**Background**

We supply servos to a large manufacturer of ready-built model aircraft and meet its buyers for price talks every year. Its 40 to 60 size models need a standard-size digital servo: a geared actuator that turns a horn to a commanded angle, fed straight from a two-cell lithium pack. This is a low to middle priced product, and cost matters nearly as much as torque. We expect 50,000 a year.

**Goals**

- Stall torque of 0.40 N m at 6.0 V and 0.54 N m at 8.4 V, for a few seconds at a time.
- 60 degrees in 0.14 s at 8.4 V, unloaded.
- At least 60 degrees of travel each side of neutral. Turning the horn by hand to its ends must not harm the position sensing.
- Free play at the horn of no more than 2 degrees when new.
- A jammed control surface must not burn the servo out.
- A stripped gear can be replaced without unsoldering anything.

**Constraints**

- Airframe: a cut-out of 39 x 19 mm, with rubber mounts in four 4.7 mm holes on 47 x 10 mm, entered from the ends through 3.8 mm slots. There is 30 mm of room below the mounting face and 15 mm above it.
- Horn: 23-tooth spline, 5.9 mm across, held by a 2.6 mm thread-forming screw. At least 3 mm of spline stands clear of the case. The pushrod acts on a 15 mm arm.
- Mass: 42 g at most, with the lead.
- Signal: pulses of 1.0 to 2.0 ms every 20 ms, with neutral at 1.5 ms.
- Lead: three wires, at least 250 mm long, with a plug for 0.64 mm square pins at 2.54 mm pitch.
- Use is outdoors in damp air, with engine vibration. It need not be watertight.
- Our trade is small plastic mouldings and light assembly. Our finest gear-cutting tool is module 0.3, and assembly is by hand.

**Design reasoning**

**What the horn asks for**

On a 15 mm arm, 0.54 N m is a pushrod force of 36 N. Sixty degrees in 0.14 s is 429 degrees a second, or 71 rpm. The cut-out sets the width: a case of 38.3 x 18.4 mm leaves 0.35 mm at each end and 0.3 mm at each side. Everything else has to fit in that width.

**An upright motor, no fatter than 16 mm**

A motor lying along the case would need a bevel or crown first stage, whose mesh depends on end position as well as centre distance. Standing upright, it can drive plain spur gears. A 17 mm can would give more torque, but the case wall beside it, after 0.5 degrees of draft inside and out, would thin to about 0.3 mm at the lower edge. With a 16 x 15 mm can the walls stay between 0.8 and 1.1 mm.

I choose a brushed iron-core motor. A coreless one costs more and no target asks for it. It is bought to one set of figures: 18,300 rpm unloaded at 8.4 V, and 3.0 mN m at 0.82 A stalled. At 6.0 V it stalls at about 2.06 mN m.

**A narrow window for the ratio**

I allow 95% efficiency per mesh, so 81% over four. Torque at 6.0 V then needs a ratio of at least 0.40 / (0.00206 x 0.81) = 240. Speed allows at most 18,300 / 71.4 = 256. Stages of 9:51, 10:50, 9:31 and 10:25 give 244.

Three stages would need about 6.2:1 each. A last wheel for a 10-tooth pinion at module 0.6 would then be 37 mm across, in a bay 16.3 mm wide.

**Folding four stages onto two pins**

Set in a row, the four centre distances add up to 37.5 mm. With 8 mm beyond each end axis that is over 53 mm, and the cut-out is 39. So the train folds back on itself. The first and third gears share a centre pin, and the second runs above the motor on its own pin. Motor to output is then 19.5 mm.

The fold makes two demands:

- The second gear's pin stands over the motor pinion. A bridge on the case's deck carries it, and the gear is a hollow drum that drops over the bridge.
- The third gear's wheel, 7.3 mm in radius, must pass the 6 mm output shaft. At 9.0 mm centres, like the other stages, they would collide by 1.3 mm. At 10.5 mm they clear by about 0.2 mm.

Wheels that overlap lie 0.4 mm apart and each gear can float 0.2 mm, so no wheel rubs on another when the model is inverted.

**Teeth that share the load evenly**

At 0.54 N m the last wheel's teeth carry 0.54 / 0.0075 = 72 N. Over 5.5 mm of face at module 0.6, force over face times module is 22 MPa. Faces of 3.2 and 1.5 mm bring the third and second stages to 23 and 21 MPa. The first stage, 0.9 mm wide, sees 7 MPa.

With one tooth taking everything, I estimate 49 MPa at the worst root, against a yield of 65 to 70 MPa for acetal. At the 0.59 N m I expect from the motor it is 54 MPa, and acetal weakens with heat. At module 0.45 with the same teeth and face, the last stage would see 1.8 times as much and fail.

The second, third and output gears are acetal, because plain nylon loses too much strength in damp air. The first gear carries the least torque and is PA6, but its small pinion sees the second stage's 21 MPa, which in proportion means about 45 MPa at the root. Damp PA6 yields at about 40 to 50, so this gear must become acetal too before release. At this volume cut wheels would mean 200,000 a year, so all four are moulded, each through a ring gate round its bore that keeps it round. Only the motor pinion is cut, in brass, because its thin rim must hold a press fit.

Backlash is smallest where the horn feels it: 0.04 mm in the last two stages, 0.06 and 0.07 mm before them.

**Holding the output shaft**

The pushrod pulls 5.1 mm above the middle of the upper bearing, and the lower support is 9.9 mm below it. The upper one takes 36 x 15.0 / 9.9 = 55 N and the lower one 19 N. The tooth load of 79 N adds at most 13 and 66 N.

A 6 x 10 x 3 ball bearing goes at the top, where wear would show at the horn. The foot of the gear runs greased on a hollow boss of the deck, 4.8 mm across. At 85 N over about 1.6 mm of length it sees 11 MPa, at slow speed. A second ball bearing there would cost more, and I don't expect the free-play target to need it.

**Sensing the horn, not the motor**

A 5 kilohm potentiometer sits under the deck. Its flatted shaft rises through the hollow boss into the output gear, where two small ribs take up the play. A lug on the gear meets stops in the top case at 90 degrees each way. The potentiometer turns through 220 degrees, so the case takes the blow.

**Three mouldings round one deck**

The middle case carries the motor, pins, sensor and output boss on one 1.4 mm deck, cored from both sides. The top case holds the upper seats and the mounting ears, and the cover closes the board. All three are PA6-GF30. Every gear seat must lie within 0.03 mm of its place, closer than ordinary moulding, so the core pins are corrected after the first shots. Four 2 x 28 mm screws clamp the stack and reach 5.4 mm into the top case.

**Power, lead and a jammed surface**

The board lies under the motor and sensor, and both solder straight into it, with no loose wires. The 280 mm lead leaves through a soft grommet that the case squeezes.

A stalled motor takes 8.4 x 0.82 = 6.9 W and can shed perhaps 2 W. The controller must therefore cut the duty to a quarter, but not before 3 s, because the horn has to hold its stall torque for a few seconds. How hot the winding gets in that time has to be tested.

**Building it by hand, and opening it after a crash**

1. The sensor, motor and board go in from below and are soldered.
2. The first gear slides in aslant under the bridge. The pins and the other gears follow from above.
3. The top case goes on with its bearing already pressed in, then the cover and screws.

A peg clocks the motor, a rib refuses a reversed sensor, and two keys refuse a reversed cover. For repair, four screws free the top case. The upper three gears lift out, and the first follows once its pin is drawn.

**Check against the brief**

- **Torque:** missed at 6.0 V once the winding warms, and to be tested at 8.4 V. I expect 0.41 N m at 6.0 V and 0.59 N m at 8.4 V. The margin at 6.0 V is only about 2% and rests on the assumed efficiency. A 3 s stall warms the winding by over 5 degrees, which uses it up, so the motor needs more stall torque before release.
- **Speed:** missed if timed from rest. The motor's free speed gives 0.133 s, but I estimate that running up its 4 g rotor adds about 0.03 s, before gear friction. The motor therefore needs more free speed as well as more stall torque, and the servo must then be timed.
- **Travel:** met mechanically, with 90 degrees each way and stops that protect the sensor.
- **Free play:** to be tested. The teeth alone give 0.5 degrees; bores and journal bring my estimate to 1.5.
- **Jammed surface:** missed. The cut in duty depends on controller code still to be written, and there is no fuse or current sensor behind it. Before release the board must get a cut-off in the feed to the motor's bridge that works without the controller, so that a hung controller or a failed bridge can't set the servo alight. Its kind and its trip point have to be worked out and then tested, since it must pass a 3 s stall, take almost none of the 2% torque margin at 6.0 V and never trip in normal flight on a hot day. The motor has about 10 ohms, so 0.2 ohm in series would use up that whole margin, and the cut-off must stay well below it. The board in the model still lacks this cut-off.
- **Gear replacement:** met for the four moulded gears. The brass pinion misses it, as it stays with the soldered motor; the buyer must be asked whether that will do.
- **Cut-out and mounts:** met by the case and ears. The grommet's soft boot stands 3.9 mm out of the end wall, so that end goes in first, aslant.
- **Height:** met, with 27.0 mm below the mounting face and 13.3 mm above.
- **Horn:** met. The spline has 23 teeth, 3.7 mm stands clear, and a 2.1 mm hole takes the 2.6 mm screw.
- **Mass:** met, at 36.5 g.
- **Signal:** to be tested with the controller code.
- **Lead and plug:** met, at 280 mm.
- **Damp and vibration:** to be tested. The joints are plain and unsealed.
- **Cost:** not costed. Parts, moulding and assembly must be priced before the talks.

Two weak spots stay open. The plastic teeth don't bear endless stalls or a crash, and a stall in a hot case has to be worked out, with wider faces if they fail. Only the plug's bevels guard against plugging in the lead the wrong way round; the buyer must say whether its sockets match them.

design.py (build123d, millimetres) builds the pieces and their assembly, and ends with product, the parts list, where each made piece names the folder of its shop programs. Its other words: bodies: what moves as one, the first standing still; joins: how the copies of a body hold; joints: a tree, each at 0 in the pose drawn; stops: copies that meet at the end of a range; couples: gears, screws, belts and cables; cables: drawn only; order: each copy with the way it comes from, and how far; show: about six seconds of the product at work; part_of: the larger machine; yearly: how many are made in a year; spec: the ratings, loads, sizes and flows of such a product; turn: leaves its place by turning; drives: what moves each axis; tolerances: datums, sizes and fits that matter, by piece. Part 1 of 2:

FILE: design.py
"""Standard digital high-voltage aircraft servo: cored motor, four plastic spur stages, one ball bearing."""

from math import acos, cos, pi, radians, sin, tan

from build123d import *


# Case: the long side lies along y, the output and the lead toward +y
LENGTH, WIDTH, HEIGHT = 38.3, 18.4, 36.6
CORNER_R = 1.5
LOW_SEAM, TOP_SEAM = 2.0, 23.8
DRAFT = 0.5
LEAN = tan(radians(DRAFT))
BASE_INSET = (TOP_SEAM - LOW_SEAM) * LEAN  # the middle case narrows downward by its draft
WALL = 1.05
EDGE_R, SEAM_BREAK = 0.2, 0.1
LEAD_IN, ROOT_R = 0.3, 0.3  # chamfer of bores, and radius of inside corners

# Ears: standard-size servo bay, four grommet holes on 47 x 10
EAR_Z, EAR_T, EAR_SPAN, EAR_W, EAR_R = 27.0, 2.3, 54.0, 18.0, 1.8
EAR_TOP = EAR_Z + EAR_T
MOUNT_X, MOUNT_Y, MOUNT_D, MOUNT_SLOT = 10.0, 47.0, 4.7, 3.8
GUSSET_W, GUSSET_H, GUSSET_L = 1.7, 1.3, 7.3

# Top case, outside
ROOF = 35.1
SHOULDER = [(-20.0, 31.2), (-15.5, 31.4), (6.0, 36.0), (14.6, 32.6), (20.0, 32.6)]  # y, z of the side walls' crest
SHOULDER_BENDS, SHOULDER_R = (12.0, 12.0, 3.0), 0.7
HOOD_FRONT, HOOD_BELLY, HOOD_REAR = (7.1, -19.0), (8.4, 2.0), (7.9, 18.2)  # x, y of the roof's bowed edge
HOOD_FOOT, HOOD_FLARE, HOOD_R = 30.5, 0.4, 1.0
NOSE = [(-19.3, 30.6), (-18.2, 31.9), (-17.3, 32.3), (-16.0, 33.5), (-15.2, ROOF)]  # y, z: bevel, ledge and cove
NOSE_R, SHIELD_R = 1.5, 0.8
BEAD, BEAD_R = ((7.9, -18.4, 31.8), (8.3, -4.0, 33.8)), 0.4  # x, y, z of the small step at the hood's foot
SHIELD_H, SHIELD_FRONT, SHIELD_FLANK, SHIELD_WIDEST = 0.3, (4.7, -4.8), (7.0, 1.5), (7.8, 10.3)
BAR_W, BAR_H, BAR_PITCH, BAR_Y = 1.1, 0.25, 2.0, -4.3
BAR_LENGTHS = (5.3, 4.3, 6.3, 7.4, 6.3)
BOSS_D, BOSS_R, BOSS_HOLE = 12.0, 0.3, 6.2
LABEL_W, LABEL_L, LABEL_R, LABEL_Y, LABEL_T = 14.0, 9.0, 0.7, -10.2, 0.3
LABEL_SINK, LABEL_GAP = 0.2, 0.1

# Case screws
SCREW_X, SCREW_Y, SCREW_HEAD_D, SCREW_HEAD_H = 14.0, 33.9, 3.6, 1.15
NOTCH, NOTCH_H, NOTCH_R = 4.3, 1.2, 1.5
SCREW_D, SCREW_L, SCREW_PITCH, SCREW_THREAD_L = 2.0, 28.0, 0.6, 9.0
PILOT_D, PILOT_DEPTHS, CLEAR_D, COLUMN_R = 1.65, (6.2, 7.9), 2.2, 2.0
CLEAR_WAIST = 13.0  # the height at which the two tapers of a screw hole meet

# Gear train: pinion teeth, wheel teeth, module, profile shift (+ on the pinion, - on the wheel), pressure angle
STAGE_1 = (9, 51, 0.3, 0.45, 20)
STAGE_2 = (10, 50, 0.3, 0.3, 25)
STAGE_3 = (9, 31, 0.45, 0.25, 25)
STAGE_4 = (10, 25, 0.6, 0.2, 25)
BACKLASH = {STAGE_1: 0.07, STAGE_2: 0.06, STAGE_3: 0.04, STAGE_4: 0.04}  # taken off the wheels, least where the horn feels it
OUTPUT_Y = 9.8
CENTRE_Y = OUTPUT_Y - (STAGE_4[0] + STAGE_4[1]) * STAGE_4[2] / 2
MOTOR_Y = CENTRE_Y - (STAGE_1[0] + STAGE_1[1]) * STAGE_1[2] / 2
FACE_1, FACE_2, FACE_3, FACE_4 = 0.9, 1.5, 3.2, 5.5  # widths of the wheels
GEAR_GAP, END_FLOAT = 0.4, 0.2  # between wheels that overlap; a gear that rises by its float still clears the next
GEAR_1_Z = 20.0
GEAR_2_Z = GEAR_1_Z + FACE_1 + GEAR_GAP
GEAR_3_Z = GEAR_2_Z + FACE_2 + GEAR_GAP  # the output gear's underside as well
WHEEL_3_Z = GEAR_3_Z + FACE_4 + GEAR_GAP
TRAIN_TOP = WHEEL_3_Z + FACE_3
PIN_D, GEAR_BORE, PIN_BOSS_D = 1.5, 1.53, 3.6
CENTRE_PIN_L, CENTRE_PIN_Z, END_PIN_L, END_PIN_Z = 16.0, 18.5, 10.0, 23.9
DRUM_D, DRUM_BORE, DRUM_CEILING, DRUM_TOP, HUB_2_D = 9.8, 8.0, 25.7, 26.9, 5.4  # gear 2
RIM_3_D, HUB_3_D, RIM_4_D, HUB_4_D, RECESS = 9.8, 4.0, 10.0, 6.8, 1.7  # cored wheels
GATE_SINK_D, GATE_SINK_ANGLE = 2.5, 118  # each gear is fed all round its bore; this countersink takes the gate off, under the face
PINION_L, PINION_BORE, PINION_Z = 2.0, 1.5, 19.9

SPLINE_TEETH, SPLINE_D, SPLINE_ROOT, SPLINE_TOP, SPLINE_CHAMFER = 23, 5.9, 5.35, 40.3, 0.3
HORN_HOLE_D, HORN_SINK_D, SPLINE_DISH_D, SPLINE_DISH = 2.1, 3.3, 4.2, 0.1
TRAVEL = 90  # degrees from neutral to each stop; the controller stays short of them
LUG_W, LUG_R, LUG_TOP = 2.6, 6.6, 31.9
ABUTMENT_D, ABUTMENT_X = 6.9, 1.5  # the bearing's shoulder, on the side that never faces gear 3
JOURNAL_D, JOURNAL_L, JOURNAL_PLAY, THRUST_D, OUTPUT_ROOM_D = 4.8, 2.6, 0.08, 6.6, 16.5
BEARING_BORE, BEARING_D, BEARING_W, BEARING_Z = 6.0, 10.0, 3.0, 32.7  # MR106ZZ
INNER_RING_D, OUTER_RING_BORE, RING_RELIEF = 7.0, 8.8, 0.1
BEARING_NIP, BEARING_SLIP = 0.03, 0.02  # pressed into the top case, sliding on the shaft
OUTPUT_SHAFT_D = BEARING_BORE - BEARING_SLIP

# Top case, inside
GEAR_ROOM_TOP, CEILING, CEILING_FRONT, WHEEL_3_ROOM_D = 30.1, 34.0, (-17.4, -14.3), 15.2
TONGUE_T, TONGUE_H, TONGUE_L, TONGUE_PLAY, END_TONGUE_X = 0.8, 1.2, 1.4, 0.05, 4.3
SIDE_TONGUE_YS = ((MOTOR_Y + CENTRE_Y) / 2, (CENTRE_Y + OUTPUT_Y) / 2)
STOP_X, STOP_T, RIB_T = 5.0, 2.0, 0.9
PIN_SEAT_D, PIN_END_GAP = 1.52, 0.3
SEAT_POSITION = 0.06  # of all seats of the train; their core pins are set to it after the first shots

# Motor
MOTOR_D, MOTOR_L, MOTOR_EDGE_R, MOTOR_BOSS_D, MOTOR_BOSS_H = 16.0, 15.0, 0.6, 6.15, 1.6
MOTOR_CAP_D, MOTOR_CAP_H = 14.0, 0.4  # the plastic end cap, which keeps the can off the board
MOTOR_SHAFT_D, MOTOR_SHAFT_OUT, MOTOR_TAIL_D, MOTOR_TAIL_H = 1.5, 4.0, 5.0, 1.6
TERMINAL_SPAN, TERMINAL_W, TERMINAL_T, TERMINAL_L = 12.1, 1.4, 0.3, 1.6
MOTOR_HOLE_SPAN, MOTOR_HOLE_D, MOTOR_END_T = 10.2, 1.6, 1.2
INDEX_AT, INDEX_D = (4.6, -3.8), 2.0  # the odd hole in the motor's face, beside its plus terminal
KNURL_ROOT_D, KNURL_D, KNURL_RIDGES = 1.52, 1.59, 12  # the shaft's end, tight in the pinion
MAGNET_BORE, ARMATURE_D, ARMATURE_L, COMMUTATOR_D = 11.6, 11.0, 7.5, 3.4

# Middle case, inside
DECK_Z, DECK_TOP = 18.1, 19.5
MOTOR_BORE, CRUSH_RIBS, CRUSH_R, CRUSH_NIP, CRUSH_L = 16.1, 6, 0.6, 0.04, 3.0  # the motor's ribbed pocket
PEG_D, PEG_H = 1.8, 0.8  # clocks the motor by its odd hole
BRIDGE_D, BRIDGE_BORE, BRIDGE_ROOF_D, BRIDGE_EDGE = 8.2, 6.2, 4.4, 0.8  # the end pin's bridge over the pinion
BRIDGE_Z, BRIDGE_T, GEAR_1_TILT = 22.6, 1.0, 25  # gear 1 is swung in under it
DECK_RIB_H, LEDGE_X, LEDGE_PITCH = 3.3, 6.4, 6.6

# Potentiometer: a square body on a two-hole flange, with long pins that reach the board
POT_W, POT_R, POT_H, POT_GAP, POT_PILOT_D, POT_PILOT_H = 9.0, 1.0, 5.0, 0.2, 6.0, 0.7
POT_SHAFT_D, POT_FLAT, POT_SHAFT_TOP, POT_KEY_L = 3.0, 1.0, 29.2, 4.0
KEY_RIB_R, KEY_RIB_PITCH, KEY_NIP, KEY_RELIEF = 0.3, 1.6, 0.05, 0.15  # two crush ribs on the flat
POT_PIN, POT_PIN_X, POT_PIN_PITCH, POT_PIN_OUT = 0.5, 5.6, 2.0, 0.5
POT_COMB_W, POT_COMB_T, POT_COMB_L = 5.4, 1.2, 6.0  # holds the pins in line
POT_FLANGE_W, POT_FLANGE_T, POT_SCREW_SPAN, POT_SCREW_L, POT_BOSS_D = 3.6, 1.0, 12.6, 5.0, 4.0
POT_Z = DECK_Z - POT_GAP - POT_H
POT_SEAT_Z = POT_Z + POT_FLANGE_T
SOCKET_TOP = POT_SHAFT_TOP + GEAR_GAP + END_FLOAT

# Board, cover and pad
BOARD_W, BOARD_L, BOARD_T, BOARD_NOTCH, BOARD_NOTCH_R, BOARD_HOLE_D = 14.4, 34.2, 0.8, 2.5, 1.0, 5.4
BOARD_TOP = DECK_Z - MOTOR_L
BOARD_Z = BOARD_TOP - BOARD_T
LEAD_PAD_Y, LEAD_PAD_PITCH, LEAD_HOLE_D, SENSOR_HOLE_D, TERMINAL_SLOT = 15.0, 1.8, 0.9, 0.9, (0.6, 1.9)
FLOOR, COVER_EDGE_R, LIP_T, LIP_H, LIP_PLAY = 1.2, 0.3, 0.8, 0.8, 0.05
COVER_KEY_L, COVER_KEY_H = 4.0, 3.0
PAD_W, PAD_L, PAD_T, PAD_R, PAD_Y = 9.0, 16.0, 1.6, 1.0, 4.0

# Lead, grommet and plug: JR-type three-way plug, 2.54 pitch, for 0.64 square pins
WIRE_D = 1.3
LEAD_Z = BOARD_TOP + WIRE_D / 2
NECK_W, NECK_H, NECK_R, FLANGE, FLANGE_T = 5.8, 3.5, 0.8, 0.7, 0.8
BOOT_L, BOOT_TAPER, LEAD_WEB, NECK_SQUEEZE = 3.0, 6, 0.7, 0.25
PLUG_W, PLUG_T, PLUG_L, PLUG_BEVEL, PLUG_PITCH = 7.9, 2.6, 14.0, 0.6, 2.54
CONTACT_W, CONTACT_L, CONTACT_PIN, PLUG_NOSE = 1.7, 11.0, 0.64, 1.0
PLUG_Y = 76.0  # the 280 long lead is drawn short

# Ratings
STALL_6V, STALL_8V4, SECONDS_PER_60 = 0.40, 0.54, 0.14  # N m, N m, s
SUPPLY_VOLTS, STALL_AMPS, GRAMS = 8.4, 0.82, 36.5

UP = (Align.CENTER, Align.CENTER, Align.MIN)
DOWN = (Align.CENTER, Align.CENTER, Align.MAX)
SCREW_PLACES = [(x * SCREW_X / 2, y * SCREW_Y / 2) for x in (-1, 1) for y in (-1, 1)]
POT_SCREW_PLACES = [(0, OUTPUT_Y + side * POT_SCREW_SPAN / 2) for side in (-1, 1)]
ROOM_INSET = (WIDTH - MOTOR_BORE) / 2  # of the inner walls, under the deck
MOUTH_INSET = ROOM_INSET - (DECK_Z - LOW_SEAM) * LEAN  # and at the lower seam


def polar(radius, angle):
    return radius * cos(angle), radius * sin(angle)


def involute_gear(teeth, module, shift, pressure_angle, backlash, z):
    """Spur gear outline with round roots and a tooth on +x."""
    angle = radians(pressure_angle)
    pitch_r = module * teeth / 2
    base_r, tip_r, root_r = pitch_r * cos(angle), pitch_r + module * (1 + shift), pitch_r - module * (1.25 - shift)
    foot_r = root_r + 0.25 * module

    def half_tooth(radius):
        roll = acos(min(base_r / radius, 1))
        return (pi / 2 + 2 * shift * tan(angle) - backlash / module) / teeth + tan(angle) - angle - tan(roll) + roll

    radii = [foot_r + (tip_r - foot_r) * k / 5 for k in range(6)]
    with BuildLine() as tooth:
        rising = Spline([polar(r, -half_tooth(r)) for r in radii])
        falling = Spline([polar(r, half_tooth(r)) for r in reversed(radii)])
        ThreePointArc(rising @ 1, (tip_r, 0), falling @ 0)
        ThreePointArc(falling @ 1, polar(root_r, pi / teeth), polar(foot_r, 2 * pi / teeth - half_tooth(foot_r)))
    with BuildSketch(Plane.XY.offset(z)) as outline:
        make_face([Rot(Z=360 * k / teeth) * edge for k in range(teeth) for edge in tooth.edges()])
    return outline.sketch


def pinion_outline(stage, z):
    teeth, _, module, shift, pressure_angle = stage
    return involute_gear(teeth, module, shift, pressure_angle, 0, z)


def wheel_outline(stage, z):
    _, teeth, module, shift, pressure_angle = stage
    return involute_gear(teeth, module, -shift, pressure_angle, BACKLASH[stage], z)


def case_plan(z, inset=0.0):
    """The case's outline at a height."""
    with BuildSketch(Plane.XY.offset(z)) as plan:
        RectangleRounded(WIDTH - 2 * inset, LENGTH - 2 * inset, CORNER_R - inset)
    return plan.sketch


def room_plan(z, inset, column_r=COLUMN_R):
    """The room between the walls and the four screw columns."""
    with BuildSketch(Plane.XY.offset(z)) as plan:
        Rectangle(WIDTH - 2 * inset, LENGTH - 2 * inset)
        with GridLocations(2 * SCREW_X, 2 * SCREW_Y, 2, 2):
            RectangleRounded(SCREW_X + 2 * column_r, SCREW_Y + 2 * column_r, column_r, mode=Mode.SUBTRACT)
    return plan.sketch


def hood_plan(z, grow, corner_r):
    """The hood's outline, with bowed sides."""
    (x0, y0), (x1, y1), (x2, y2) = HOOD_FRONT, HOOD_BELLY, HOOD_REAR
    with BuildSketch(Plane.XY.offset(z)) as plan:
        with BuildLine():
            for side in (1, -1):
                ThreePointArc((side * (x0 + grow), y0), (side * (x1 + grow), y1), (side * (x2 + grow), y2 + grow))
            Line((x0 + grow, y0), (-x0 - grow, y0))
            Line((x2 + grow, y2 + grow), (-x2 - grow, y2 + grow))
        make_face()
        fillet(plan.vertices().group_by(Axis.Y)[-1], corner_r)
    return plan.sketch


def gear_room_plan(column_r):
    """The gears' room at the upper seam, relieved round the output gear."""
    with BuildSketch(Plane.XY.offset(TOP_SEAM)) as plan:
        add(room_plan(0, WALL, column_r))
        with Locations((0, OUTPUT_Y)):
            Circle(OUTPUT_ROOM_D / 2)
    return plan.sketch


def flatted(z, flat=POT_FLAT):
    """Section of the potentiometer's flatted shaft."""
    with BuildSketch(Plane.XY.offset(z)) as section:
        Circle(POT_SHAFT_D / 2)
        with Locations((flat, 0)):
            Rectangle(POT_SHAFT_D, 2 * POT_SHAFT_D, align=(Align.MIN, Align.CENTER), mode=Mode.SUBTRACT)
    return section.sketch


def mouth(d, align=UP):
    """Lead-in chamfer of a hole that runs up, or down, from the current place."""
    wide, narrow = d / 2 + LEAD_IN, d / 2
    Cone(*((wide, narrow) if align == UP else (narrow, wide)), LEAD_IN, align=align, mode=Mode.SUBTRACT)


def nose_waste():
    """All that lies in front of the nose and above the roof."""
    with BuildPart() as waste:
        with BuildSketch(Plane.YZ) as profile:
            with BuildLine():
                Polyline(NOSE[:3])
                ThreePointArc(*NOSE[2:])
                Polyline(NOSE[-1], (LENGTH, ROOF), (LENGTH, HEIGHT), (NOSE[0][0], HEIGHT), NOSE[0])
            make_face()
            for corner in NOSE[1:3]:
                fillet(profile.vertices().sort_by_distance(corner)[0], NOSE_R)
        extrude(amount=WIDTH, both=True)
    return waste.part


def top_case_skin():
    """The top case as one solid: walls with their shoulders, hood, ears and the roof's relief."""
    with BuildPart() as hood:
        loft([hood_plan(HOOD_FOOT, HOOD_FLARE, HOOD_R + HOOD_FLARE), hood_plan(ROOF, 0, HOOD_R)], ruled=True)
        add(nose_waste(), mode=Mode.SUBTRACT)
        fillet(hood.edges().group_by(Axis.Z)[-1], EDGE_R)
    with BuildPart() as ears:
        with BuildSketch(Plane.XY.offset(EAR_Z)) as plan:
            RectangleRounded(EAR_W, EAR_SPAN, EAR_R)
            with GridLocations(MOUNT_X, MOUNT_Y, 2, 2):
                Circle(MOUNT_D / 2, mode=Mode.SUBTRACT)
            with GridLocations(MOUNT_X, EAR_SPAN, 2, 2):
                Rectangle(MOUNT_SLOT, EAR_SPAN - MOUNT_Y, mode=Mode.SUBTRACT)
            fillet(plan.vertices().filter_by(lambda v: abs(abs(abs(v.X) - MOUNT_X / 2) - MOUNT_SLOT / 2) < 0.01), 1.25 * EDGE_R)
        extrude(amount=EAR_T)
        fillet(ears.edges().group_by(Axis.Z)[-1], EDGE_R)
    with BuildPart() as skin:
        extrude(case_plan(EAR_Z), amount=HEIGHT - EAR_Z, taper=DRAFT)
        with BuildSketch(Plane.YZ) as side:
            Polygon((SHOULDER[0][0], EAR_Z), (SHOULDER[-1][0], EAR_Z), *reversed(SHOULDER), align=None)
            for corner, radius in zip(SHOULDER[1:], SHOULDER_BENDS):
                fillet(side.vertices().sort_by_distance(corner)[0], radius)
        extrude(amount=WIDTH, both=True, mode=Mode.INTERSECT)
        crest = skin.edges().filter_by(lambda e: e.bounding_box().min.Z > HOOD_FOOT)
        fillet(crest.filter_by(lambda e: abs(e.center().X) > WIDTH / 4), SHOULDER_R)
        for x, y, z in BEAD:
            with BuildSketch(Plane.XZ.offset(-y)):
                with Locations((0, z)):
                    RectangleRounded(2 * x, z - EAR_TOP, BEAD_R, align=(Align.CENTER, Align.MAX))
        loft(ruled=True)
        add(nose_waste(), mode=Mode.SUBTRACT)
        add(hood.part)
        extrude(case_plan(EAR_Z), amount=TOP_SEAM - EAR_Z, taper=DRAFT)
        chamfer(skin.edges().group_by(Axis.Z)[0], SEAM_BREAK)
        add(ears.part)
        with BuildSketch(Plane.YZ):  # gussets
            root = LENGTH / 2 - 0.1
            Polygon((root, EAR_TOP), (root + GUSSET_L, EAR_TOP), (root, EAR_TOP + GUSSET_H), align=None)
            mirror(about=Plane.YZ)
        extrude(amount=GUSSET_W / 2, both=True)

        with BuildSketch(Plane.XY.offset(ROOF)) as shield:  # raised shield
            with BuildLine():
                ThreePointArc(SHIELD_FRONT, SHIELD_FLANK, SHIELD_WIDEST)
                mirror(about=Plane.YZ)
                CenterArc((0, SHIELD_WIDEST[1]), SHIELD_WIDEST[0], 0, 180)
                Line(SHIELD_FRONT, (-SHIELD_FRONT[0], SHIELD_FRONT[1]))
            make_face()
            fillet(shield.vertices().group_by(Axis.Y)[0], SHIELD_R)
        extrude(amount=SHIELD_H)
        with BuildSketch(Plane.XY.offset(ROOF + SHIELD_H)):  # five bars
            for k, length in enumerate(BAR_LENGTHS, -2):
                with Locations((k * BAR_PITCH, BAR_Y + length / 2)):
                    Rectangle(BAR_W, length)
        extrude(amount=BAR_H)
        with Locations((0, OUTPUT_Y, ROOF)):
            Cylinder(BOSS_D / 2, HEIGHT - ROOF, align=UP)
        fillet(skin.edges().group_by(Axis.Z)[-1], BOSS_R)
        with BuildSketch(Plane.XY.offset(ROOF)):  # label recess
            with Locations((0, LABEL_Y)):
                RectangleRounded(LABEL_W + 2 * LABEL_GAP, LABEL_L + 2 * LABEL_GAP, LABEL_R + LABEL_GAP)
        extrude(amount=-LABEL_SINK, mode=Mode.SUBTRACT)
    return skin.part


def tongue_plan(z, outward):
    """Eight tongues that centre the top case in the middle case; outward widens them into the wall."""
    x, y = WIDTH / 2 - WALL - TONGUE_PLAY - TONGUE_T / 2, LENGTH / 2 - WALL - TONGUE_PLAY - TONGUE_T / 2
    with BuildSketch(Plane.XY.offset(z)) as plan:
        with Locations([(side * (x + outward / 2), at) for side in (-1, 1) for at in SIDE_TONGUE_YS]):
            Rectangle(TONGUE_T + outward, TONGUE_L)
        with GridLocations(2 * END_TONGUE_X + outward, 2 * y + outward, 2, 2):
            Rectangle(TONGUE_L + outward, TONGUE_T + outward)
    return plan.sketch


def make_top_case():
    skin = top_case_skin()
    with BuildPart() as hood_room:
        loft([hood_plan(GEAR_ROOM_TOP, 4 * LEAN - RIB_T, COLUMN_R * 2), hood_plan(CEILING, -WALL, COLUMN_R * 2)], ruled=True)
        with BuildSketch(Plane.YZ):
            Polygon((-LENGTH, GEAR_ROOM_TOP), (CEILING_FRONT[0], GEAR_ROOM_TOP), (CEILING_FRONT[1], CEILING), (-LENGTH, CEILING), align=None)
        extrude(amount=WIDTH, both=True, mode=Mode.SUBTRACT)
        with BuildSketch(Plane.XY.offset(GEAR_ROOM_TOP)):  # the screw columns and the tongues' ribs run on to the ceiling
            add(room_plan(0, WALL + 0.1, COLUMN_R + 0.1))
            add(offset(tongue_plan(0, 2), 0.1, kind=Kind.INTERSECTION, mode=Mode.PRIVATE), mode=Mode.SUBTRACT)
            with Locations([(side * (STOP_X + WIDTH / 2), OUTPUT_Y - LUG_W / 2 - STOP_T / 2) for side in (-1, 1)]):
                Rectangle(WIDTH, STOP_T, mode=Mode.SUBTRACT)  # the two travel stops
        extrude(amount=CEILING - GEAR_ROOM_TOP, taper=DRAFT, mode=Mode.INTERSECT)
        with BuildSketch(Plane.XY.offset(GEAR_ROOM_TOP)):  # relief round gear 3
            with Locations((0, CENTRE_Y)):
                Circle(WHEEL_3_ROOM_D / 2)
        extrude(amount=CEILING - GEAR_ROOM_TOP, taper=DRAFT)
    with BuildPart() as case:
        add(skin)
        extrude(gear_room_plan(COLUMN_R) - tongue_plan(TOP_SEAM, 2), amount=GEAR_ROOM_TOP - TOP_SEAM, dir=(0, 0, 1), taper=DRAFT, mode=Mode.SUBTRACT)
        add(hood_room.part, mode=Mode.SUBTRACT)
        extrude(tongue_plan(TOP_SEAM, 0), amount=-TONGUE_H)
        chamfer(case.edges().group_by(Axis.Z)[0], LEAD_IN / 2)

        with Locations((0, (MOTOR_Y + OUTPUT_Y) / 2, CEILING)):  # rib from seat to seat
            Box(RIB_T, OUTPUT_Y - MOTOR_Y, CEILING - BEARING_Z - LEAD_IN, align=DOWN)
        for y, pin_top in ((MOTOR_Y, END_PIN_Z + END_PIN_L), (CENTRE_Y, CENTRE_PIN_Z + CENTRE_PIN_L)):  # pin seats
            with Locations((0, y, TRAIN_TOP + END_FLOAT)):
                Cylinder(PIN_BOSS_D / 2, CEILING - TRAIN_TOP - END_FLOAT, align=UP)
                Cylinder(PIN_SEAT_D / 2, pin_top + PIN_END_GAP - TRAIN_TOP - END_FLOAT, align=UP, mode=Mode.SUBTRACT)
                mouth(PIN_SEAT_D)
        with Locations((0, OUTPUT_Y, BEARING_Z)):  # bearing seat, its shoulder clear of the inner ring
            Cylinder(BOSS_D / 2, CEILING - BEARING_Z, align=UP)
            Cylinder((BEARING_D - BEARING_NIP) / 2, BEARING_W, align=UP, mode=Mode.SUBTRACT)
            mouth(BEARING_D - BEARING_NIP)
            Cylinder(OUTER_RING_BORE / 2, BEARING_W + RING_RELIEF, align=UP, mode=Mode.SUBTRACT)
            Cylinder(BOSS_HOLE / 2, HEIGHT - BEARING_Z, align=UP, mode=Mode.SUBTRACT)
        for x, y in SCREW_PLACES:  # pilot holes, cored deeper into the taller rear columns
            with Locations((x, y, TOP_SEAM)):
                Cylinder(PILOT_D / 2, PILOT_DEPTHS[y > 0], align=UP, mode=Mode.SUBTRACT)
                mouth(PILOT_D)
    return case.part


def neck_section(y, grow=0.0):
    """The grommet's section across the lead, flat underneath."""
    with BuildSketch(Plane.XZ.offset(-y)) as section:
        Rectangle(NECK_W + 2 * grow, NECK_H + grow, align=(Align.CENTER, Align.MIN))
        fillet(section.vertices().group_by(Axis.Y)[-1], NECK_R + grow)
    return section.sketch


def pinion_room():
    """The way for the motor's boss and pinion, through the deck and up under the bridge."""
    with BuildPart() as room:
        with Locations((0, MOTOR_Y, DECK_TOP)):
            Cylinder(BRIDGE_BORE / 2, DECK_TOP - DECK_Z, align=DOWN)
            Cone(BRIDGE_BORE / 2, BRIDGE_ROOF_D / 2, BRIDGE_Z - DECK_TOP, align=UP)
    return room.part


def make_middle_case():
    with BuildPart() as room:
        with BuildSketch(Plane.XY.offset(LOW_SEAM)):
            add(room_plan(0, MOUTH_INSET))
            with Locations((0, MOTOR_Y)):  # the front end is round, as the motor
                Rectangle(WIDTH, LENGTH, align=(Align.CENTER, Align.MAX), mode=Mode.SUBTRACT)
                Circle(WIDTH / 2 - MOUTH_INSET)
            with Locations((0, OUTPUT_Y)):  # ribs that end in ledges for the board
                with GridLocations(2 * LEDGE_X + WIDTH, LEDGE_PITCH, 2, 2):
                    Rectangle(WIDTH, RIB_T - 0.1, mode=Mode.SUBTRACT)
        extrude(amount=DECK_Z - LOW_SEAM, taper=DRAFT)
        with BuildSketch(Plane.XY.offset(POT_SEAT_Z)):
            with Locations((0, MOTOR_Y)):  # the motor's cradle
                Circle(MOTOR_BORE / 2 + RIB_T)
                Rectangle(WIDTH, MOTOR_BORE * 0.7)
            for place, tie_w, tie_end in zip(POT_SCREW_PLACES, (RIB_T, POT_BOSS_D), (Align.MAX, Align.MIN)):  # the potentiometer's two screw bosses, tied to cradle and wall
                with Locations(place):
                    Circle(POT_BOSS_D / 2)
                    Rectangle(tie_w, POT_BOSS_D + RIB_T, align=(Align.CENTER, tie_end))
            with Locations((0, OUTPUT_Y)):
                Rectangle(WIDTH, RIB_T, align=(Align.MIN, Align.CENTER))  # turned round, its pins' comb meets this rib
                Rectangle(POT_W + POT_GAP, POT_W + POT_GAP, mode=Mode.SUBTRACT)
        extrude(amount=POT_H, taper=-DRAFT, mode=Mode.SUBTRACT)
        with BuildSketch(Plane.XZ.offset(-MOTOR_Y)):  # the motor's seat
            with BuildLine():
                r, edge = MOTOR_BORE / 2 - 0.01, MOTOR_EDGE_R / 2
                Polyline((0, POT_Z), (r + POT_H * LEAN, POT_Z), (r, DECK_Z - edge), (r - edge, DECK_Z), (0, DECK_Z), close=True)
            make_face()
        revolve(axis=Axis((0, MOTOR_Y, 0), (0, 0, 1)))
        extrude(room_plan(LOW_SEAM, MOUTH_INSET), amount=BOARD_TOP - LOW_SEAM, taper=DRAFT)

    with BuildPart() as bridge:  # open toward gear 1
        with Locations((0, MOTOR_Y, DECK_TOP)):
            Cone(BRIDGE_D / 2, BRIDGE_ROOF_D / 2 + RIB_T - 0.1, BRIDGE_Z + BRIDGE_T - DECK_TOP, align=UP)
        with BuildSketch(Plane.YZ):
            edge, top = MOTOR_Y + BRIDGE_EDGE, BRIDGE_Z + BRIDGE_T
            Polygon((edge + 0.1, DECK_TOP), (CENTRE_Y, DECK_TOP), (CENTRE_Y, top), (edge, top), align=None)
        extrude(amount=WIDTH, both=True, mode=Mode.SUBTRACT)
        with Locations((0, MOTOR_Y, BRIDGE_Z)):
            Cylinder(BRIDGE_ROOF_D / 2, BRIDGE_T, align=UP)
            Cylinder(PIN_BOSS_D / 2, DRUM_CEILING - BRIDGE_Z, align=UP)

    with BuildPart() as case:
        extrude(case_plan(TOP_SEAM), amount=LOW_SEAM - TOP_SEAM, taper=DRAFT)
        add(room.part, mode=Mode.SUBTRACT)
        extrude(gear_room_plan(COLUMN_R - 0.1), amount=DECK_TOP - TOP_SEAM, taper=DRAFT, mode=Mode.SUBTRACT)  # gear bay
        fillet(case.edges(Select.LAST).group_by(Axis.Z)[0], ROOT_R)
        with Locations((0, MOTOR_Y, DECK_Z)), PolarLocations(MOTOR_D / 2 - CRUSH_NIP + CRUSH_R, CRUSH_RIBS, start_angle=180 / CRUSH_RIBS):
            Cylinder(CRUSH_R, CRUSH_L, align=DOWN)
        with Locations((INDEX_AT[0], MOTOR_Y + INDEX_AT[1], DECK_Z)):  # the motor seats one way only
            Cylinder(PEG_D / 2, PEG_H, align=DOWN)
        chamfer(case.edges(Select.LAST).group_by(Axis.Z)[0], LEAD_IN)
        add(bridge.part)
        add(pinion_room(), mode=Mode.SUBTRACT)
        with Locations((0, CENTRE_Y, DECK_TOP)):  # gear 1 runs on this boss
            Cylinder(PIN_BOSS_D / 2, GEAR_1_Z - DECK_TOP, align=UP)
        for y, foot, top in ((MOTOR_Y, END_PIN_Z, DRUM_CEILING), (CENTRE_Y, CENTRE_PIN_Z, GEAR_1_Z)):  # pin seats
            with Locations((0, y, foot)):
                Cylinder(PIN_D / 2, top - foot, align=UP, mode=Mode.SUBTRACT)

        with BuildSketch(Plane.XY.offset(DECK_TOP)):  # hollow boss under the output gear, with three ribs
            with Locations((0, OUTPUT_Y)):
                Rectangle(WIDTH - WALL, RIB_T)
                Rectangle(RIB_T, (LENGTH - WALL) / 2 - OUTPUT_Y, align=(Align.CENTER, Align.MIN))
        extrude(amount=DECK_RIB_H, taper=DRAFT)
        with BuildSketch(Plane.XY.offset(GEAR_3_Z)):  # the output gear's thrust shoulder, relieved for gear 1
            with Locations((0, OUTPUT_Y)):
                Circle(THRUST_D / 2)
                with Locations((0, -JOURNAL_D / 4)):
                    Rectangle(WIDTH, THRUST_D, align=(Align.CENTER, Align.MAX), mode=Mode.SUBTRACT)
        extrude(amount=DECK_TOP - GEAR_3_Z, taper=-DRAFT)
        with Locations((0, OUTPUT_Y, DECK_TOP)):
            Cone(JOURNAL_D / 2 + 0.04, JOURNAL_D / 2, GEAR_3_Z - DECK_TOP, align=UP)
        with Locations((0, OUTPUT_Y, GEAR_3_Z)):
            Cylinder(JOURNAL_D / 2, JOURNAL_L - GEAR_GAP, align=UP)
        chamfer(case.edges(Select.LAST).group_by(Axis.Z)[-1], LEAD_IN)
        with Locations((0, OUTPUT_Y, DECK_Z)):
            Cone(POT_SHAFT_D / 2 + 0.17, POT_SHAFT_D / 2 + 0.1, GEAR_3_Z + JOURNAL_L - DECK_Z, align=UP, mode=Mode.SUBTRACT)
            Cylinder(POT_PILOT_D / 2 + 0.05, POT_PILOT_H - POT_GAP + 0.1, align=UP, mode=Mode.SUBTRACT)
        with Locations([(x, y, POT_SEAT_Z) for x, y in POT_SCREW_PLACES]):
            Cylinder(PILOT_D / 2, POT_SCREW_L - POT_FLANGE_T + SCREW_PITCH, align=UP, mode=Mode.SUBTRACT)
            mouth(PILOT_D)

        with Locations([(x, y, CLEAR_WAIST) for x, y in SCREW_PLACES]):  # screw holes, cored from both ends
            Cone(CLEAR_D / 2, CLEAR_D / 2 + 0.1, TOP_SEAM - CLEAR_WAIST, align=UP, mode=Mode.SUBTRACT)
            Cone(CLEAR_D / 2 + 0.1, CLEAR_D / 2, CLEAR_WAIST - LOW_SEAM, align=DOWN, mode=Mode.SUBTRACT)
        extrude(Pos(Z=LOW_SEAM) * neck_section(LENGTH / 2 - WALL, -NECK_SQUEEZE), amount=2 * WALL, both=True, mode=Mode.SUBTRACT)  # squeezes the grommet on the lead
    return case.part


def make_bottom_cover():
    with BuildPart() as cover:
        extrude(case_plan(LOW_SEAM, BASE_INSET), amount=-LOW_SEAM, taper=DRAFT)
        fillet(cover.edges().group_by(Axis.Z)[0], COVER_EDGE_R)
        chamfer(cover.edges().group_by(Axis.Z)[-1], SEAM_BREAK)
        with BuildSketch():  # corner notches for the screw heads
            with GridLocations(WIDTH, LENGTH, 2, 2):
                RectangleRounded(2 * NOTCH, 2 * NOTCH, NOTCH_R)
        extrude(amount=NOTCH_H, mode=Mode.SUBTRACT)
        with BuildSketch(Plane.XY.offset(LOW_SEAM)):  # locating lip, open for the grommet
            add(room_plan(0, MOUTH_INSET + LIP_PLAY, COLUMN_R + 0.2))
            Rectangle(WIDTH - 2 * (MOUTH_INSET + LIP_PLAY + LIP_T), LENGTH - 2 * (MOUTH_INSET + LIP_PLAY + LIP_T), mode=Mode.SUBTRACT)
            with Locations((0, LENGTH / 2)):
                Rectangle(SCREW_X - COLUMN_R, 2 * NOTCH, mode=Mode.SUBTRACT)
        extrude(amount=LIP_H)
        chamfer(cover.edges().group_by(Axis.Z)[-1], LEAD_IN / 2)
        with BuildSketch(Plane.XY.offset(LOW_SEAM)):  # two keys between the ledges; turned round, they meet the motor
            with Locations((0, OUTPUT_Y)), GridLocations(WIDTH - 2 * (MOUTH_INSET + LIP_PLAY) - LIP_T, 0, 2, 1):
                Rectangle(LIP_T, COVER_KEY_L)
        extrude(amount=COVER_KEY_H)
        chamfer(cover.edges().group_by(Axis.Z)[-1], LEAD_IN / 2)
        extrude(room_plan(FLOOR, MOUTH_INSET + LIP_PLAY + LIP_T, COLUMN_R + WALL), amount=LOW_SEAM - FLOOR, mode=Mode.SUBTRACT)
        fillet(cover.edges(Select.LAST).group_by(Axis.Z)[0], ROOT_R)
        with Locations([(x, y, NOTCH_H) for x, y in SCREW_PLACES]):
            Cylinder(CLEAR_D / 2, LOW_SEAM - NOTCH_H, align=UP, mode=Mode.SUBTRACT)
    return cover.part


def gate_sink(z, align=DOWN, d=GATE_SINK_D):
    """The countersink that runs down, or up, from the gated end of a bore."""
    with Locations((0, 0, z)):
        Cone(*((d / 2, 0) if align == UP else (0, d / 2)), d / 2 / tan(radians(GATE_SINK_ANGLE / 2)), align=align, mode=Mode.SUBTRACT)


def pin_bore(foot, top):
    """A bore with its lead-in below and its gate above."""
    with Locations((0, 0, foot)):
        Cylinder(GEAR_BORE / 2, top - foot, align=UP, mode=Mode.SUBTRACT)
        mouth(GEAR_BORE)
    gate_sink(top)


def make_gear_1():
    with BuildPart() as gear:
        extrude(wheel_outline(STAGE_1, 0), amount=FACE_1)
        extrude(pinion_outline(STAGE_2, FACE_1), amount=GEAR_3_Z - GEAR_1_Z - FACE_1)
        Cylinder(GEAR_BORE / 2, GEAR_3_Z - GEAR_1_Z, align=UP, mode=Mode.SUBTRACT)
        gate_sink(0, UP)
    return gear.part


def make_gear_2():
    with BuildPart() as gear:
        extrude(wheel_outline(STAGE_2, 0), amount=FACE_2)
        with BuildSketch(Plane.XY.offset(FACE_2)):  # drum
            Circle(DRUM_D / 2)
        extrude(amount=DRUM_TOP - GEAR_2_Z - FACE_2, taper=2 * DRAFT)
        fillet(gear.edges(Select.LAST).group_by(Axis.Z)[0], ROOT_R)
        fillet(gear.edges().group_by(Axis.Z)[-1], 2 * ROOT_R)
        with BuildSketch(Plane.XY.offset(DRUM_TOP - GEAR_2_Z)):  # hub, which backs the pinion's teeth
            Circle(HUB_2_D / 2)
        extrude(amount=WHEEL_3_Z - GEAR_GAP - DRUM_TOP, taper=2 * DRAFT)
        fillet(gear.edges(Select.LAST).group_by(Axis.Z)[0], ROOT_R)
        extrude(Rot(Z=90 + 180 / STAGE_3[0]) * pinion_outline(STAGE_3, WHEEL_3_Z - GEAR_GAP - GEAR_2_Z), amount=FACE_3 + GEAR_GAP)
        with BuildSketch():
            Circle(DRUM_BORE / 2)
        extrude(amount=DRUM_CEILING - GEAR_2_Z, taper=2 * DRAFT, mode=Mode.SUBTRACT)
        fillet(gear.edges(Select.LAST).group_by(Axis.Z)[-1], ROOT_R)
        pin_bore(DRUM_CEILING - GEAR_2_Z, TRAIN_TOP - GEAR_2_Z)
    return gear.part


def make_gear_3():
    with BuildPart() as gear:
        extrude(pinion_outline(STAGE_4, 0), amount=WHEEL_3_Z - GEAR_3_Z)
        extrude(wheel_outline(STAGE_3, WHEEL_3_Z - GEAR_3_Z), amount=FACE_3)
        with BuildSketch(Plane.XY.offset(TRAIN_TOP - GEAR_3_Z)):
            Circle(RIM_3_D / 2)
            Circle(HUB_3_D / 2, mode=Mode.SUBTRACT)
        extrude(amount=-RECESS, mode=Mode.SUBTRACT)
        fillet(gear.edges(Select.LAST).group_by(Axis.Z)[0], ROOT_R)
        pin_bore(0, TRAIN_TOP - GEAR_3_Z)
    return gear.part


def make_output_gear():
    shoulder, top = BEARING_Z - GEAR_3_Z, SPLINE_TOP - GEAR_3_Z
    foot_d = OUTPUT_SHAFT_D + 2 * (shoulder - FACE_4) * LEAN
    with BuildPart() as spline:
        with BuildSketch(Plane.XY.offset(shoulder + BEARING_W)):
            step = 2 * pi / SPLINE_TEETH
            tooth = ((SPLINE_ROOT, -0.4), (SPLINE_D, -0.12), (SPLINE_D, 0.12), (SPLINE_ROOT, 0.4))
            Polygon([polar(d / 2, (k + part) * step) for k in range(SPLINE_TEETH) for d, part in tooth], align=None)
        extrude(amount=top - shoulder - BEARING_W)
        with Locations((0, 0, top)):  # lead-in for the horn
            Cone(SPLINE_D / 2 - SPLINE_CHAMFER + top, SPLINE_D / 2 - SPLINE_CHAMFER, top, align=DOWN, mode=Mode.INTERSECT)
    with BuildPart() as gear:
        extrude(wheel_outline(STAGE_4, 0), amount=FACE_4)
        for z, hub_d, floor in ((0, HUB_4_D, -1), (FACE_4 - RECESS, foot_d, 0)):  # cored on both sides of the web
            with BuildSketch(Plane.XY.offset(z)):
                Circle(RIM_4_D / 2)
                Circle(hub_d / 2, mode=Mode.SUBTRACT)
            extrude(amount=RECESS, mode=Mode.SUBTRACT)
            fillet(gear.edges(Select.LAST).group_by(Axis.Z)[floor], ROOT_R)
        with Locations((0, 0, FACE_4)):
            Cone(foot_d / 2, OUTPUT_SHAFT_D / 2, shoulder - FACE_4, align=UP)
            Cone(foot_d / 2 + ROOT_R, foot_d / 2, RECESS, align=DOWN)
        with Locations((0, 0, shoulder)):
            Cylinder(OUTPUT_SHAFT_D / 2, BEARING_W, align=UP)
        with BuildSketch(Plane.XY.offset(FACE_4 - RECESS)):  # the bearing's shoulder
            Circle(ABUTMENT_D / 2)
            with Locations((ABUTMENT_X, 0)):
                Rectangle(ABUTMENT_D, ABUTMENT_D + 1, align=(Align.MIN, Align.CENTER), mode=Mode.INTERSECT)
        extrude(amount=shoulder - END_FLOAT - FACE_4 + RECESS, taper=DRAFT)
        with Locations((0, 0, FACE_4 - RECESS)):  # stop lug
            Box(LUG_R, LUG_W, RECESS, align=(Align.MIN, Align.CENTER, Align.MIN))
        with BuildSketch(Plane.XY.offset(FACE_4)):
            Rectangle(LUG_R, LUG_W, align=(Align.MIN, Align.CENTER))
        extrude(amount=LUG_TOP - GEAR_3_Z - FACE_4, taper=DRAFT)
        add(spline.part)
        with Locations((0, 0, top)):
            Cylinder(SPLINE_DISH_D / 2, SPLINE_DISH, align=DOWN, mode=Mode.SUBTRACT)
            depth = SPLINE_TOP - SOCKET_TOP  # the horn screw's hole runs through to the socket
            Cone((HORN_HOLE_D + depth * LEAN) / 2, (HORN_HOLE_D - depth * LEAN) / 2, depth, align=DOWN, mode=Mode.SUBTRACT)
        gate_sink(top - SPLINE_DISH, DOWN, HORN_SINK_D)
        Cylinder((JOURNAL_D + JOURNAL_PLAY) / 2, JOURNAL_L, align=UP, mode=Mode.SUBTRACT)  # runs on the deck's boss
        mouth(JOURNAL_D + JOURNAL_PLAY)
        with BuildSketch(Plane.XY.offset(JOURNAL_L)):  # socket for the potentiometer's shaft, without play
            add(flatted(0, POT_FLAT + KEY_RELIEF))
            with Locations((POT_FLAT - KEY_NIP + KEY_RIB_R, 0)), GridLocations(0, KEY_RIB_PITCH, 1, 2):
                Circle(KEY_RIB_R, mode=Mode.SUBTRACT)
        extrude(amount=SOCKET_TOP - GEAR_3_Z - JOURNAL_L, mode=Mode.SUBTRACT)
    return gear.part


def make_motor_pinion():
    with BuildPart() as pinion:
        extrude(pinion_outline(STAGE_1, 0), amount=PINION_L)
        Cylinder(PINION_BORE / 2, PINION_L, align=UP, mode=Mode.SUBTRACT)
    return pinion.part


def make_control_board():
    with BuildPart() as board:
        with BuildSketch():
            Rectangle(BOARD_W, BOARD_L)
            with GridLocations(BOARD_W, BOARD_L, 2, 2):
                RectangleRounded(2 * BOARD_NOTCH, 2 * BOARD_NOTCH, BOARD_NOTCH_R, mode=Mode.SUBTRACT)
            with Locations((0, MOTOR_Y)):
                Circle(BOARD_HOLE_D / 2, mode=Mode.SUBTRACT)
                with GridLocations(TERMINAL_SPAN, 0, 2, 1):
                    SlotOverall(TERMINAL_SLOT[1], TERMINAL_SLOT[0], rotation=90, mode=Mode.SUBTRACT)
            with Locations((0, LEAD_PAD_Y)), GridLocations(LEAD_PAD_PITCH, 0, 3, 1):
                Circle(LEAD_HOLE_D / 2, mode=Mode.SUBTRACT)
            with Locations((-POT_PIN_X, OUTPUT_Y)), GridLocations(0, POT_PIN_PITCH, 1, 3):
                Circle(SENSOR_HOLE_D / 2, mode=Mode.SUBTRACT)
        extrude(amount=BOARD_T)
    return board.part


def make_insulating_pad():  # drawn at its free thickness
    with BuildPart() as pad:
        with BuildSketch():
            RectangleRounded(PAD_W, PAD_L, PAD_R)
        extrude(amount=PAD_T)
    return pad.part


def make_label():
    with BuildPart() as label:
        with BuildSketch():
            RectangleRounded(LABEL_W, LABEL_L, LABEL_R)
        extrude(amount=LABEL_T)
    return label.part


def lead_slot():
    with BuildSketch(Plane.XZ) as slot:
        with Locations((0, LEAD_Z - LOW_SEAM)):
            Rectangle(2 * WIRE_D, LEAD_WEB)
            with GridLocations(WIRE_D, 0, 3, 1):
                Circle(WIRE_D / 2)
    return slot.sketch


def make_grommet():  # drawn free, its origin under the middle of the wall
    with BuildPart() as grommet:
        extrude(neck_section(0), amount=WALL / 2, both=True)
        for side in (-1, 1):
            extrude(neck_section(side * (WALL + FLANGE_T) / 2, FLANGE), amount=FLANGE_T / 2, both=True)
        extrude(neck_section(WALL / 2 + FLANGE_T), amount=-BOOT_L, taper=BOOT_TAPER)
        extrude(lead_slot(), amount=2 * BOOT_L, both=True, mode=Mode.SUBTRACT)
    return grommet.part


def make_motor():  # front face at z = 0
    with BuildPart() as motor:
        Cylinder(MOTOR_D / 2, MOTOR_L - MOTOR_CAP_H, align=DOWN)
        fillet(motor.edges().group_by(Axis.Z)[-1], MOTOR_EDGE_R)
        Cylinder(MOTOR_CAP_D / 2, MOTOR_L, align=DOWN)
        Cylinder(MOTOR_BOSS_D / 2, MOTOR_BOSS_H, align=UP)
        chamfer(motor.edges().group_by(Axis.Z)[-1], LEAD_IN)
        with Locations((0, 0, -MOTOR_L)):
            Cylinder(MOTOR_TAIL_D / 2, MOTOR_TAIL_H, align=DOWN)
            with GridLocations(TERMINAL_SPAN, 0, 2, 1):
                Box(TERMINAL_T, TERMINAL_W, TERMINAL_L, align=DOWN)
        with Locations((0, 0, -MOTOR_END_T)):
            Cylinder(MAGNET_BORE / 2, MOTOR_L - 2 * MOTOR_END_T, align=DOWN, mode=Mode.SUBTRACT)
        with GridLocations(MOTOR_HOLE_SPAN, 0, 2, 1):
            Cylinder(MOTOR_HOLE_D / 2, MOTOR_END_T - 0.2, align=DOWN, mode=Mode.SUBTRACT)
        with Locations(INDEX_AT):
            Cylinder(INDEX_D / 2, MOTOR_END_T - 0.2, align=DOWN, mode=Mode.SUBTRACT)
        with Locations((0, 0, -MOTOR_L - 1)):
            Cylinder(MOTOR_SHAFT_D / 2 + 0.02, 2 * MOTOR_L, align=UP, mode=Mode.SUBTRACT)
    return motor.part


def make_motor_rotor():
    with BuildPart() as rotor:
        with BuildSketch(Plane.XY.offset(-2 * MOTOR_END_T)):  # three poles
            Circle(ARMATURE_D / 2)
            with PolarLocations(ARMATURE_D / 2, 3):
                SlotOverall(ARMATURE_D / 2, 1.2, mode=Mode.SUBTRACT)
        extrude(amount=-ARMATURE_L)
        with Locations((0, 0, -MOTOR_L / 2)):
            Cylinder(COMMUTATOR_D / 2, MOTOR_L - 2 * MOTOR_END_T - 0.2)
        with Locations((0, 0, MOTOR_SHAFT_OUT)):
            Cylinder(MOTOR_SHAFT_D / 2, MOTOR_SHAFT_OUT + MOTOR_L + 0.9, align=DOWN)
        chamfer(rotor.edges().group_by(Axis.Z)[-1], LEAD_IN / 2)
        with BuildSketch(Plane.XY.offset(PINION_Z - DECK_Z)):  # straight knurl for the pinion
            Circle(KNURL_ROOT_D / 2)
            with PolarLocations(KNURL_D / 2 - 0.1, KNURL_RIDGES):
                RegularPolygon(0.1, 4)
        extrude(amount=PINION_L)
    return rotor.part


def make_potentiometer():  # underside at z = 0
    with BuildPart() as pot:
        with BuildSketch():
            RectangleRounded(POT_W, POT_W, POT_R)
            Rectangle(POT_PIN_X + POT_COMB_T / 2, POT_COMB_W, align=(Align.MAX, Align.CENTER))
        extrude(amount=POT_H)
        with BuildSketch():  # flange
            SlotCenterToCenter(POT_SCREW_SPAN, POT_FLANGE_W, rotation=90)
            with GridLocations(0, POT_SCREW_SPAN, 1, 2):
                Circle(CLEAR_D / 2, mode=Mode.SUBTRACT)
        extrude(amount=POT_FLANGE_T)
        Cylinder(POT_PILOT_D / 2, POT_H + POT_PILOT_H, align=UP)
        chamfer(pot.edges().group_by(Axis.Z)[-1], LEAD_IN / 2)
        with Locations((-POT_PIN_X, 0, 0)):
            Box(POT_COMB_T, POT_COMB_W, POT_COMB_L, align=DOWN)
            with GridLocations(0, POT_PIN_PITCH, 1, 3):
                Box(POT_PIN, POT_PIN, POT_Z - BOARD_Z + POT_PIN_OUT, align=DOWN)
        chamfer(pot.edges().group_by(Axis.Z)[0], LEAD_IN / 2)
        with Locations((0, 0, 1.2)):
            Cylinder(POT_W / 2 - 0.6, POT_H - 2.4, align=UP, mode=Mode.SUBTRACT)
            Cylinder(POT_SHAFT_D / 2 + 0.02, POT_H, align=UP, mode=Mode.SUBTRACT)
    return pot.part


def make_potentiometer_shaft():
    with BuildPart() as shaft:
        with Locations((0, 0, 1.3)):
            Cylinder(POT_W / 2 - 1.0, POT_H - 2.6, align=UP)  # wiper carrier
            Cylinder(POT_SHAFT_D / 2, POT_SHAFT_TOP - POT_KEY_L - POT_Z - 1.3, align=UP)
        extrude(flatted(POT_SHAFT_TOP - POT_Z), amount=-POT_KEY_L)
        chamfer(shaft.edges().group_by(Axis.Z)[-1], LEAD_IN)
    return shaft.part


def make_bearing_inner_ring():
    with BuildPart() as ring:
        Cylinder(INNER_RING_D / 2, BEARING_W, align=UP)
        with Locations((0, 0, BEARING_W / 2)):
            Cylinder(OUTER_RING_BORE / 2 - 0.03, BEARING_W - 2 * LEAD_IN)
        Cylinder(BEARING_BORE / 2, BEARING_W, align=UP, mode=Mode.SUBTRACT)
        chamfer(ring.edges().filter_by(GeomType.CIRCLE).sort_by(SortBy.RADIUS)[:2], 0.1)
    return ring.part


def make_bearing_outer_ring():
    with BuildPart() as ring:
        Cylinder(BEARING_D / 2, BEARING_W, align=UP)
        chamfer(ring.edges().filter_by(GeomType.CIRCLE), 0.1)
        Cylinder(OUTER_RING_BORE / 2, BEARING_W, align=UP, mode=Mode.SUBTRACT)
    return ring.part


def dowel(length):
    with BuildPart() as pin:
        Cylinder(PIN_D / 2, length, align=UP)
        chamfer(pin.edges().filter_by(GeomType.CIRCLE), 0.15)
    return pin.part


def make_centre_pin():
    return dowel(CENTRE_PIN_L)


def make_end_pin():
    return dowel(END_PIN_L)

def pan_screw(length):
    """Thread-forming screw with a low, cross-recessed pan head."""
    with BuildPart() as screw:
        Cylinder(SCREW_HEAD_D / 2, SCREW_HEAD_H, align=UP)
        fillet(screw.edges().group_by(Axis.Z)[-1], 0.6)
        Cylinder(SCREW_D / 2, length, align=DOWN)
        chamfer(screw.edges().group_by(Axis.Z)[0], LEAD_IN)
        for plane in (Plane.XZ, Plane.YZ):
            with BuildSketch(plane):
                Polygon((-0.3, 0.1), (0.3, 0.1), (1.05, SCREW_HEAD_H), (-1.05, SCREW_HEAD_H), align=None)
            extrude(amount=0.25, both=True, mode=Mode.SUBTRACT)
    return screw.part


def make_case_screw():
    return pan_screw(SCREW_L)


def make_potentiometer_screw():
    return pan_screw(POT_SCREW_L)


def make_plug_housing():  # the wires enter at y = 0
    with BuildPart() as plug:
        Box(PLUG_W, PLUG_L, PLUG_T, align=(Align.CENTER, Align.MIN, Align.CENTER))
        chamfer(plug.edges().filter_by(Axis.Y).group_by(Axis.Z)[0], PLUG_BEVEL)
        with GridLocations(PLUG_PITCH, 0, 3, 1):
            Box(CONTACT_W, PLUG_L - PLUG_NOSE, CONTACT_W, align=(Align.CENTER, Align.MIN, Align.CENTER), mode=Mode.SUBTRACT)
            Box(1.0, 2 * PLUG_L, 1.0, mode=Mode.SUBTRACT)
            with Locations((0, PLUG_L * 0.6, PLUG_T / 2)):  # latch windows
                Box(1.3, 2.5, PLUG_T / 2, mode=Mode.SUBTRACT)
    return plug.part


def make_plug_contact():
    with BuildPart() as contact:
        Box(CONTACT_W, CONTACT_L, CONTACT_W, align=(Align.CENTER, Align.MAX, Align.CENTER))
        Box(CONTACT_PIN, CONTACT_L, CONTACT_PIN, mode=Mode.SUBTRACT)
        with Locations((0, -CONTACT_L, 0)):  # crimp barrel
            Cylinder(WIRE_D / 2, CONTACT_L / 2, rotation=(90, 0, 0), mode=Mode.SUBTRACT)
    return contact.part


GROMMET_Y = LENGTH / 2 - (BASE_INSET + MOUTH_INSET) / 2
CONTACT_Y = PLUG_Y + PLUG_L - PLUG_NOSE

if __name__ == "__main__":
    case_screw, pot_screw, plug_contact = make_case_screw(), make_potentiometer_screw(), make_plug_contact()
    assembly = Compound(children=[
        Location((0, 0, 0)) * make_middle_case(),  # Middle case-1
        Location((0, 0, 0)) * make_top_case(),  # Top case-1
        Location((0, 0, 0)) * make_bottom_cover(),  # Bottom cover-1
        *[Location((x, y, NOTCH_H), (180, 0, 0)) * case_screw for x, y in SCREW_PLACES],  # Case screw
        Location((0, LABEL_Y, ROOF - LABEL_SINK)) * make_label(),  # Label-1
        Location((0, MOTOR_Y, DECK_Z)) * make_motor(),  # Motor-1
        Location((0, MOTOR_Y, DECK_Z)) * make_motor_rotor(),  # Motor rotor-1
        Location((0, MOTOR_Y, PINION_Z), (0, 0, 90)) * make_motor_pinion(),  # Motor pinion-1
        Location((0, CENTRE_Y, CENTRE_PIN_Z)) * make_centre_pin(),  # Centre pin-1
        Location((0, MOTOR_Y, END_PIN_Z)) * make_end_pin(),  # End pin-1
        Location((0, CENTRE_Y, GEAR_1_Z), (0, 0, 90)) * make_gear_1(),  # First gear-1
        Location((0, MOTOR_Y, GEAR_2_Z)) * make_gear_2(),  # Second gear-1
        Location((0, CENTRE_Y, GEAR_3_Z), (0, 0, -90)) * make_gear_3(),  # Third gear-1
        Location((0, OUTPUT_Y, GEAR_3_Z), (0, 0, 90)) * make_output_gear(),  # Output gear-1
        Location((0, OUTPUT_Y, BEARING_Z)) * make_bearing_inner_ring(),  # Bearing inner ring-1
        Location((0, OUTPUT_Y, BEARING_Z)) * make_bearing_outer_ring(),  # Bearing outer ring-1
        Location((0, OUTPUT_Y, POT_Z)) * make_potentiometer(),  # Potentiometer-1
        Location((0, OUTPUT_Y, POT_Z), (0, 0, 90)) * make_potentiometer_shaft(),  # Potentiometer shaft-1
        *[Location((x, y, POT_Z), (180, 0, 0)) * pot_screw for x, y in POT_SCREW_PLACES],  # Potentiometer screw
        Location((0, 0, BOARD_Z)) * make_control_board(),  # Control board-1
        Location((0, PAD_Y, FLOOR)) * make_insulating_pad(),  # Insulating pad-1
        Location((0, GROMMET_Y, LOW_SEAM)) * make_grommet(),  # Grommet-1
        Location((0, PLUG_Y, PLUG_T / 2)) * make_plug_housing(),  # Plug housing-1
        *[Location((k * PLUG_PITCH, CONTACT_Y, PLUG_T / 2)) * plug_contact for k in (-1, 0, 1)],  # Plug contact
    ])


def lead_wire(k, colour):
    """One wire of the flat lead, from its pad through the grommet and down to the plug on the floor."""
    x = k * WIRE_D
    way = [((k * LEAD_PAD_PITCH, LEAD_PAD_Y, LEAD_Z), (-0.4 * k, 1, 0)), ((x, GROMMET_Y - 1, LEAD_Z), (0, 1, 0)), ((x, GROMMET_Y + 4.5, LEAD_Z), (0, 1, 0)),
           ((x, 32, 2.5), (0, 1, -0.12)), ((x, 48, 1.0), (0, 1, -0.05)), ((x, 65, 0.7), (0, 1, 0)),
           ((k * PLUG_PITCH, PLUG_Y - 1, PLUG_T / 2), (0, 1, 0)), ((k * PLUG_PITCH, CONTACT_Y - CONTACT_L * 0.75, PLUG_T / 2), (0, 1, 0))]
    return {"d": WIRE_D, "finish": f"{colour} plastic", "through": [["case", list(at), list(heading)] for at, heading in way]}


def spindle(name, y, z):
    return {"name": name, "type": "hinge", "on": "case", "moves": name, "at": [0, y, z], "axis": [0, 0, 1]}


def mesh(follows, drive, stage, pinion, wheel):
    return {"follows": follows, "drive": drive, "ratio": -stage[1] / stage[0], "between": [pinion, wheel]}


def seats(*bores):
    """The seats of the gear train, each as y, z and diameter, held to place from the seam and the first and last of them."""
    return {"datums": [[(WIDTH - WALL) / 2, OUTPUT_Y, TOP_SEAM], *([d / 2, y, z] for y, z, d in (bores[0], bores[-1]))],
            "features": [{"at": [0, y, z], "d": d, "position": SEAT_POSITION} for y, z, d in bores]}


def forming_thread(start, end):
    return [{"male": True, "d": SCREW_D, "pitch": -SCREW_PITCH, "from": [0, 0, -start], "to": [0, 0, -end]}]


MOTOR = "brushed iron-core DC motor 16 x 15, 8.4 V, 18300 rpm at 0.07 A, stall 3.0 mN m at 0.82 A, knurled shaft"
POTENTIOMETER = "servo potentiometer 9 mm, 5k linear, 220 degrees, flatted 3 mm shaft, two-hole flange, long tinned board pins"
BEARING = "ball bearing MR106ZZ 6 x 10 x 3"
PLUG = "servo plug, JR type, 3 ways at 2.54 mm, crimp contacts 3 A"
BLACK, WHITE = "#1c1c1e plastic", "#f2f2ee plastic"
ABOVE, BELOW = [0, 0, 1], [0, 0, -1]

product = {
    "name": "Standard digital high-voltage aircraft servo",
    "yearly": 50000,
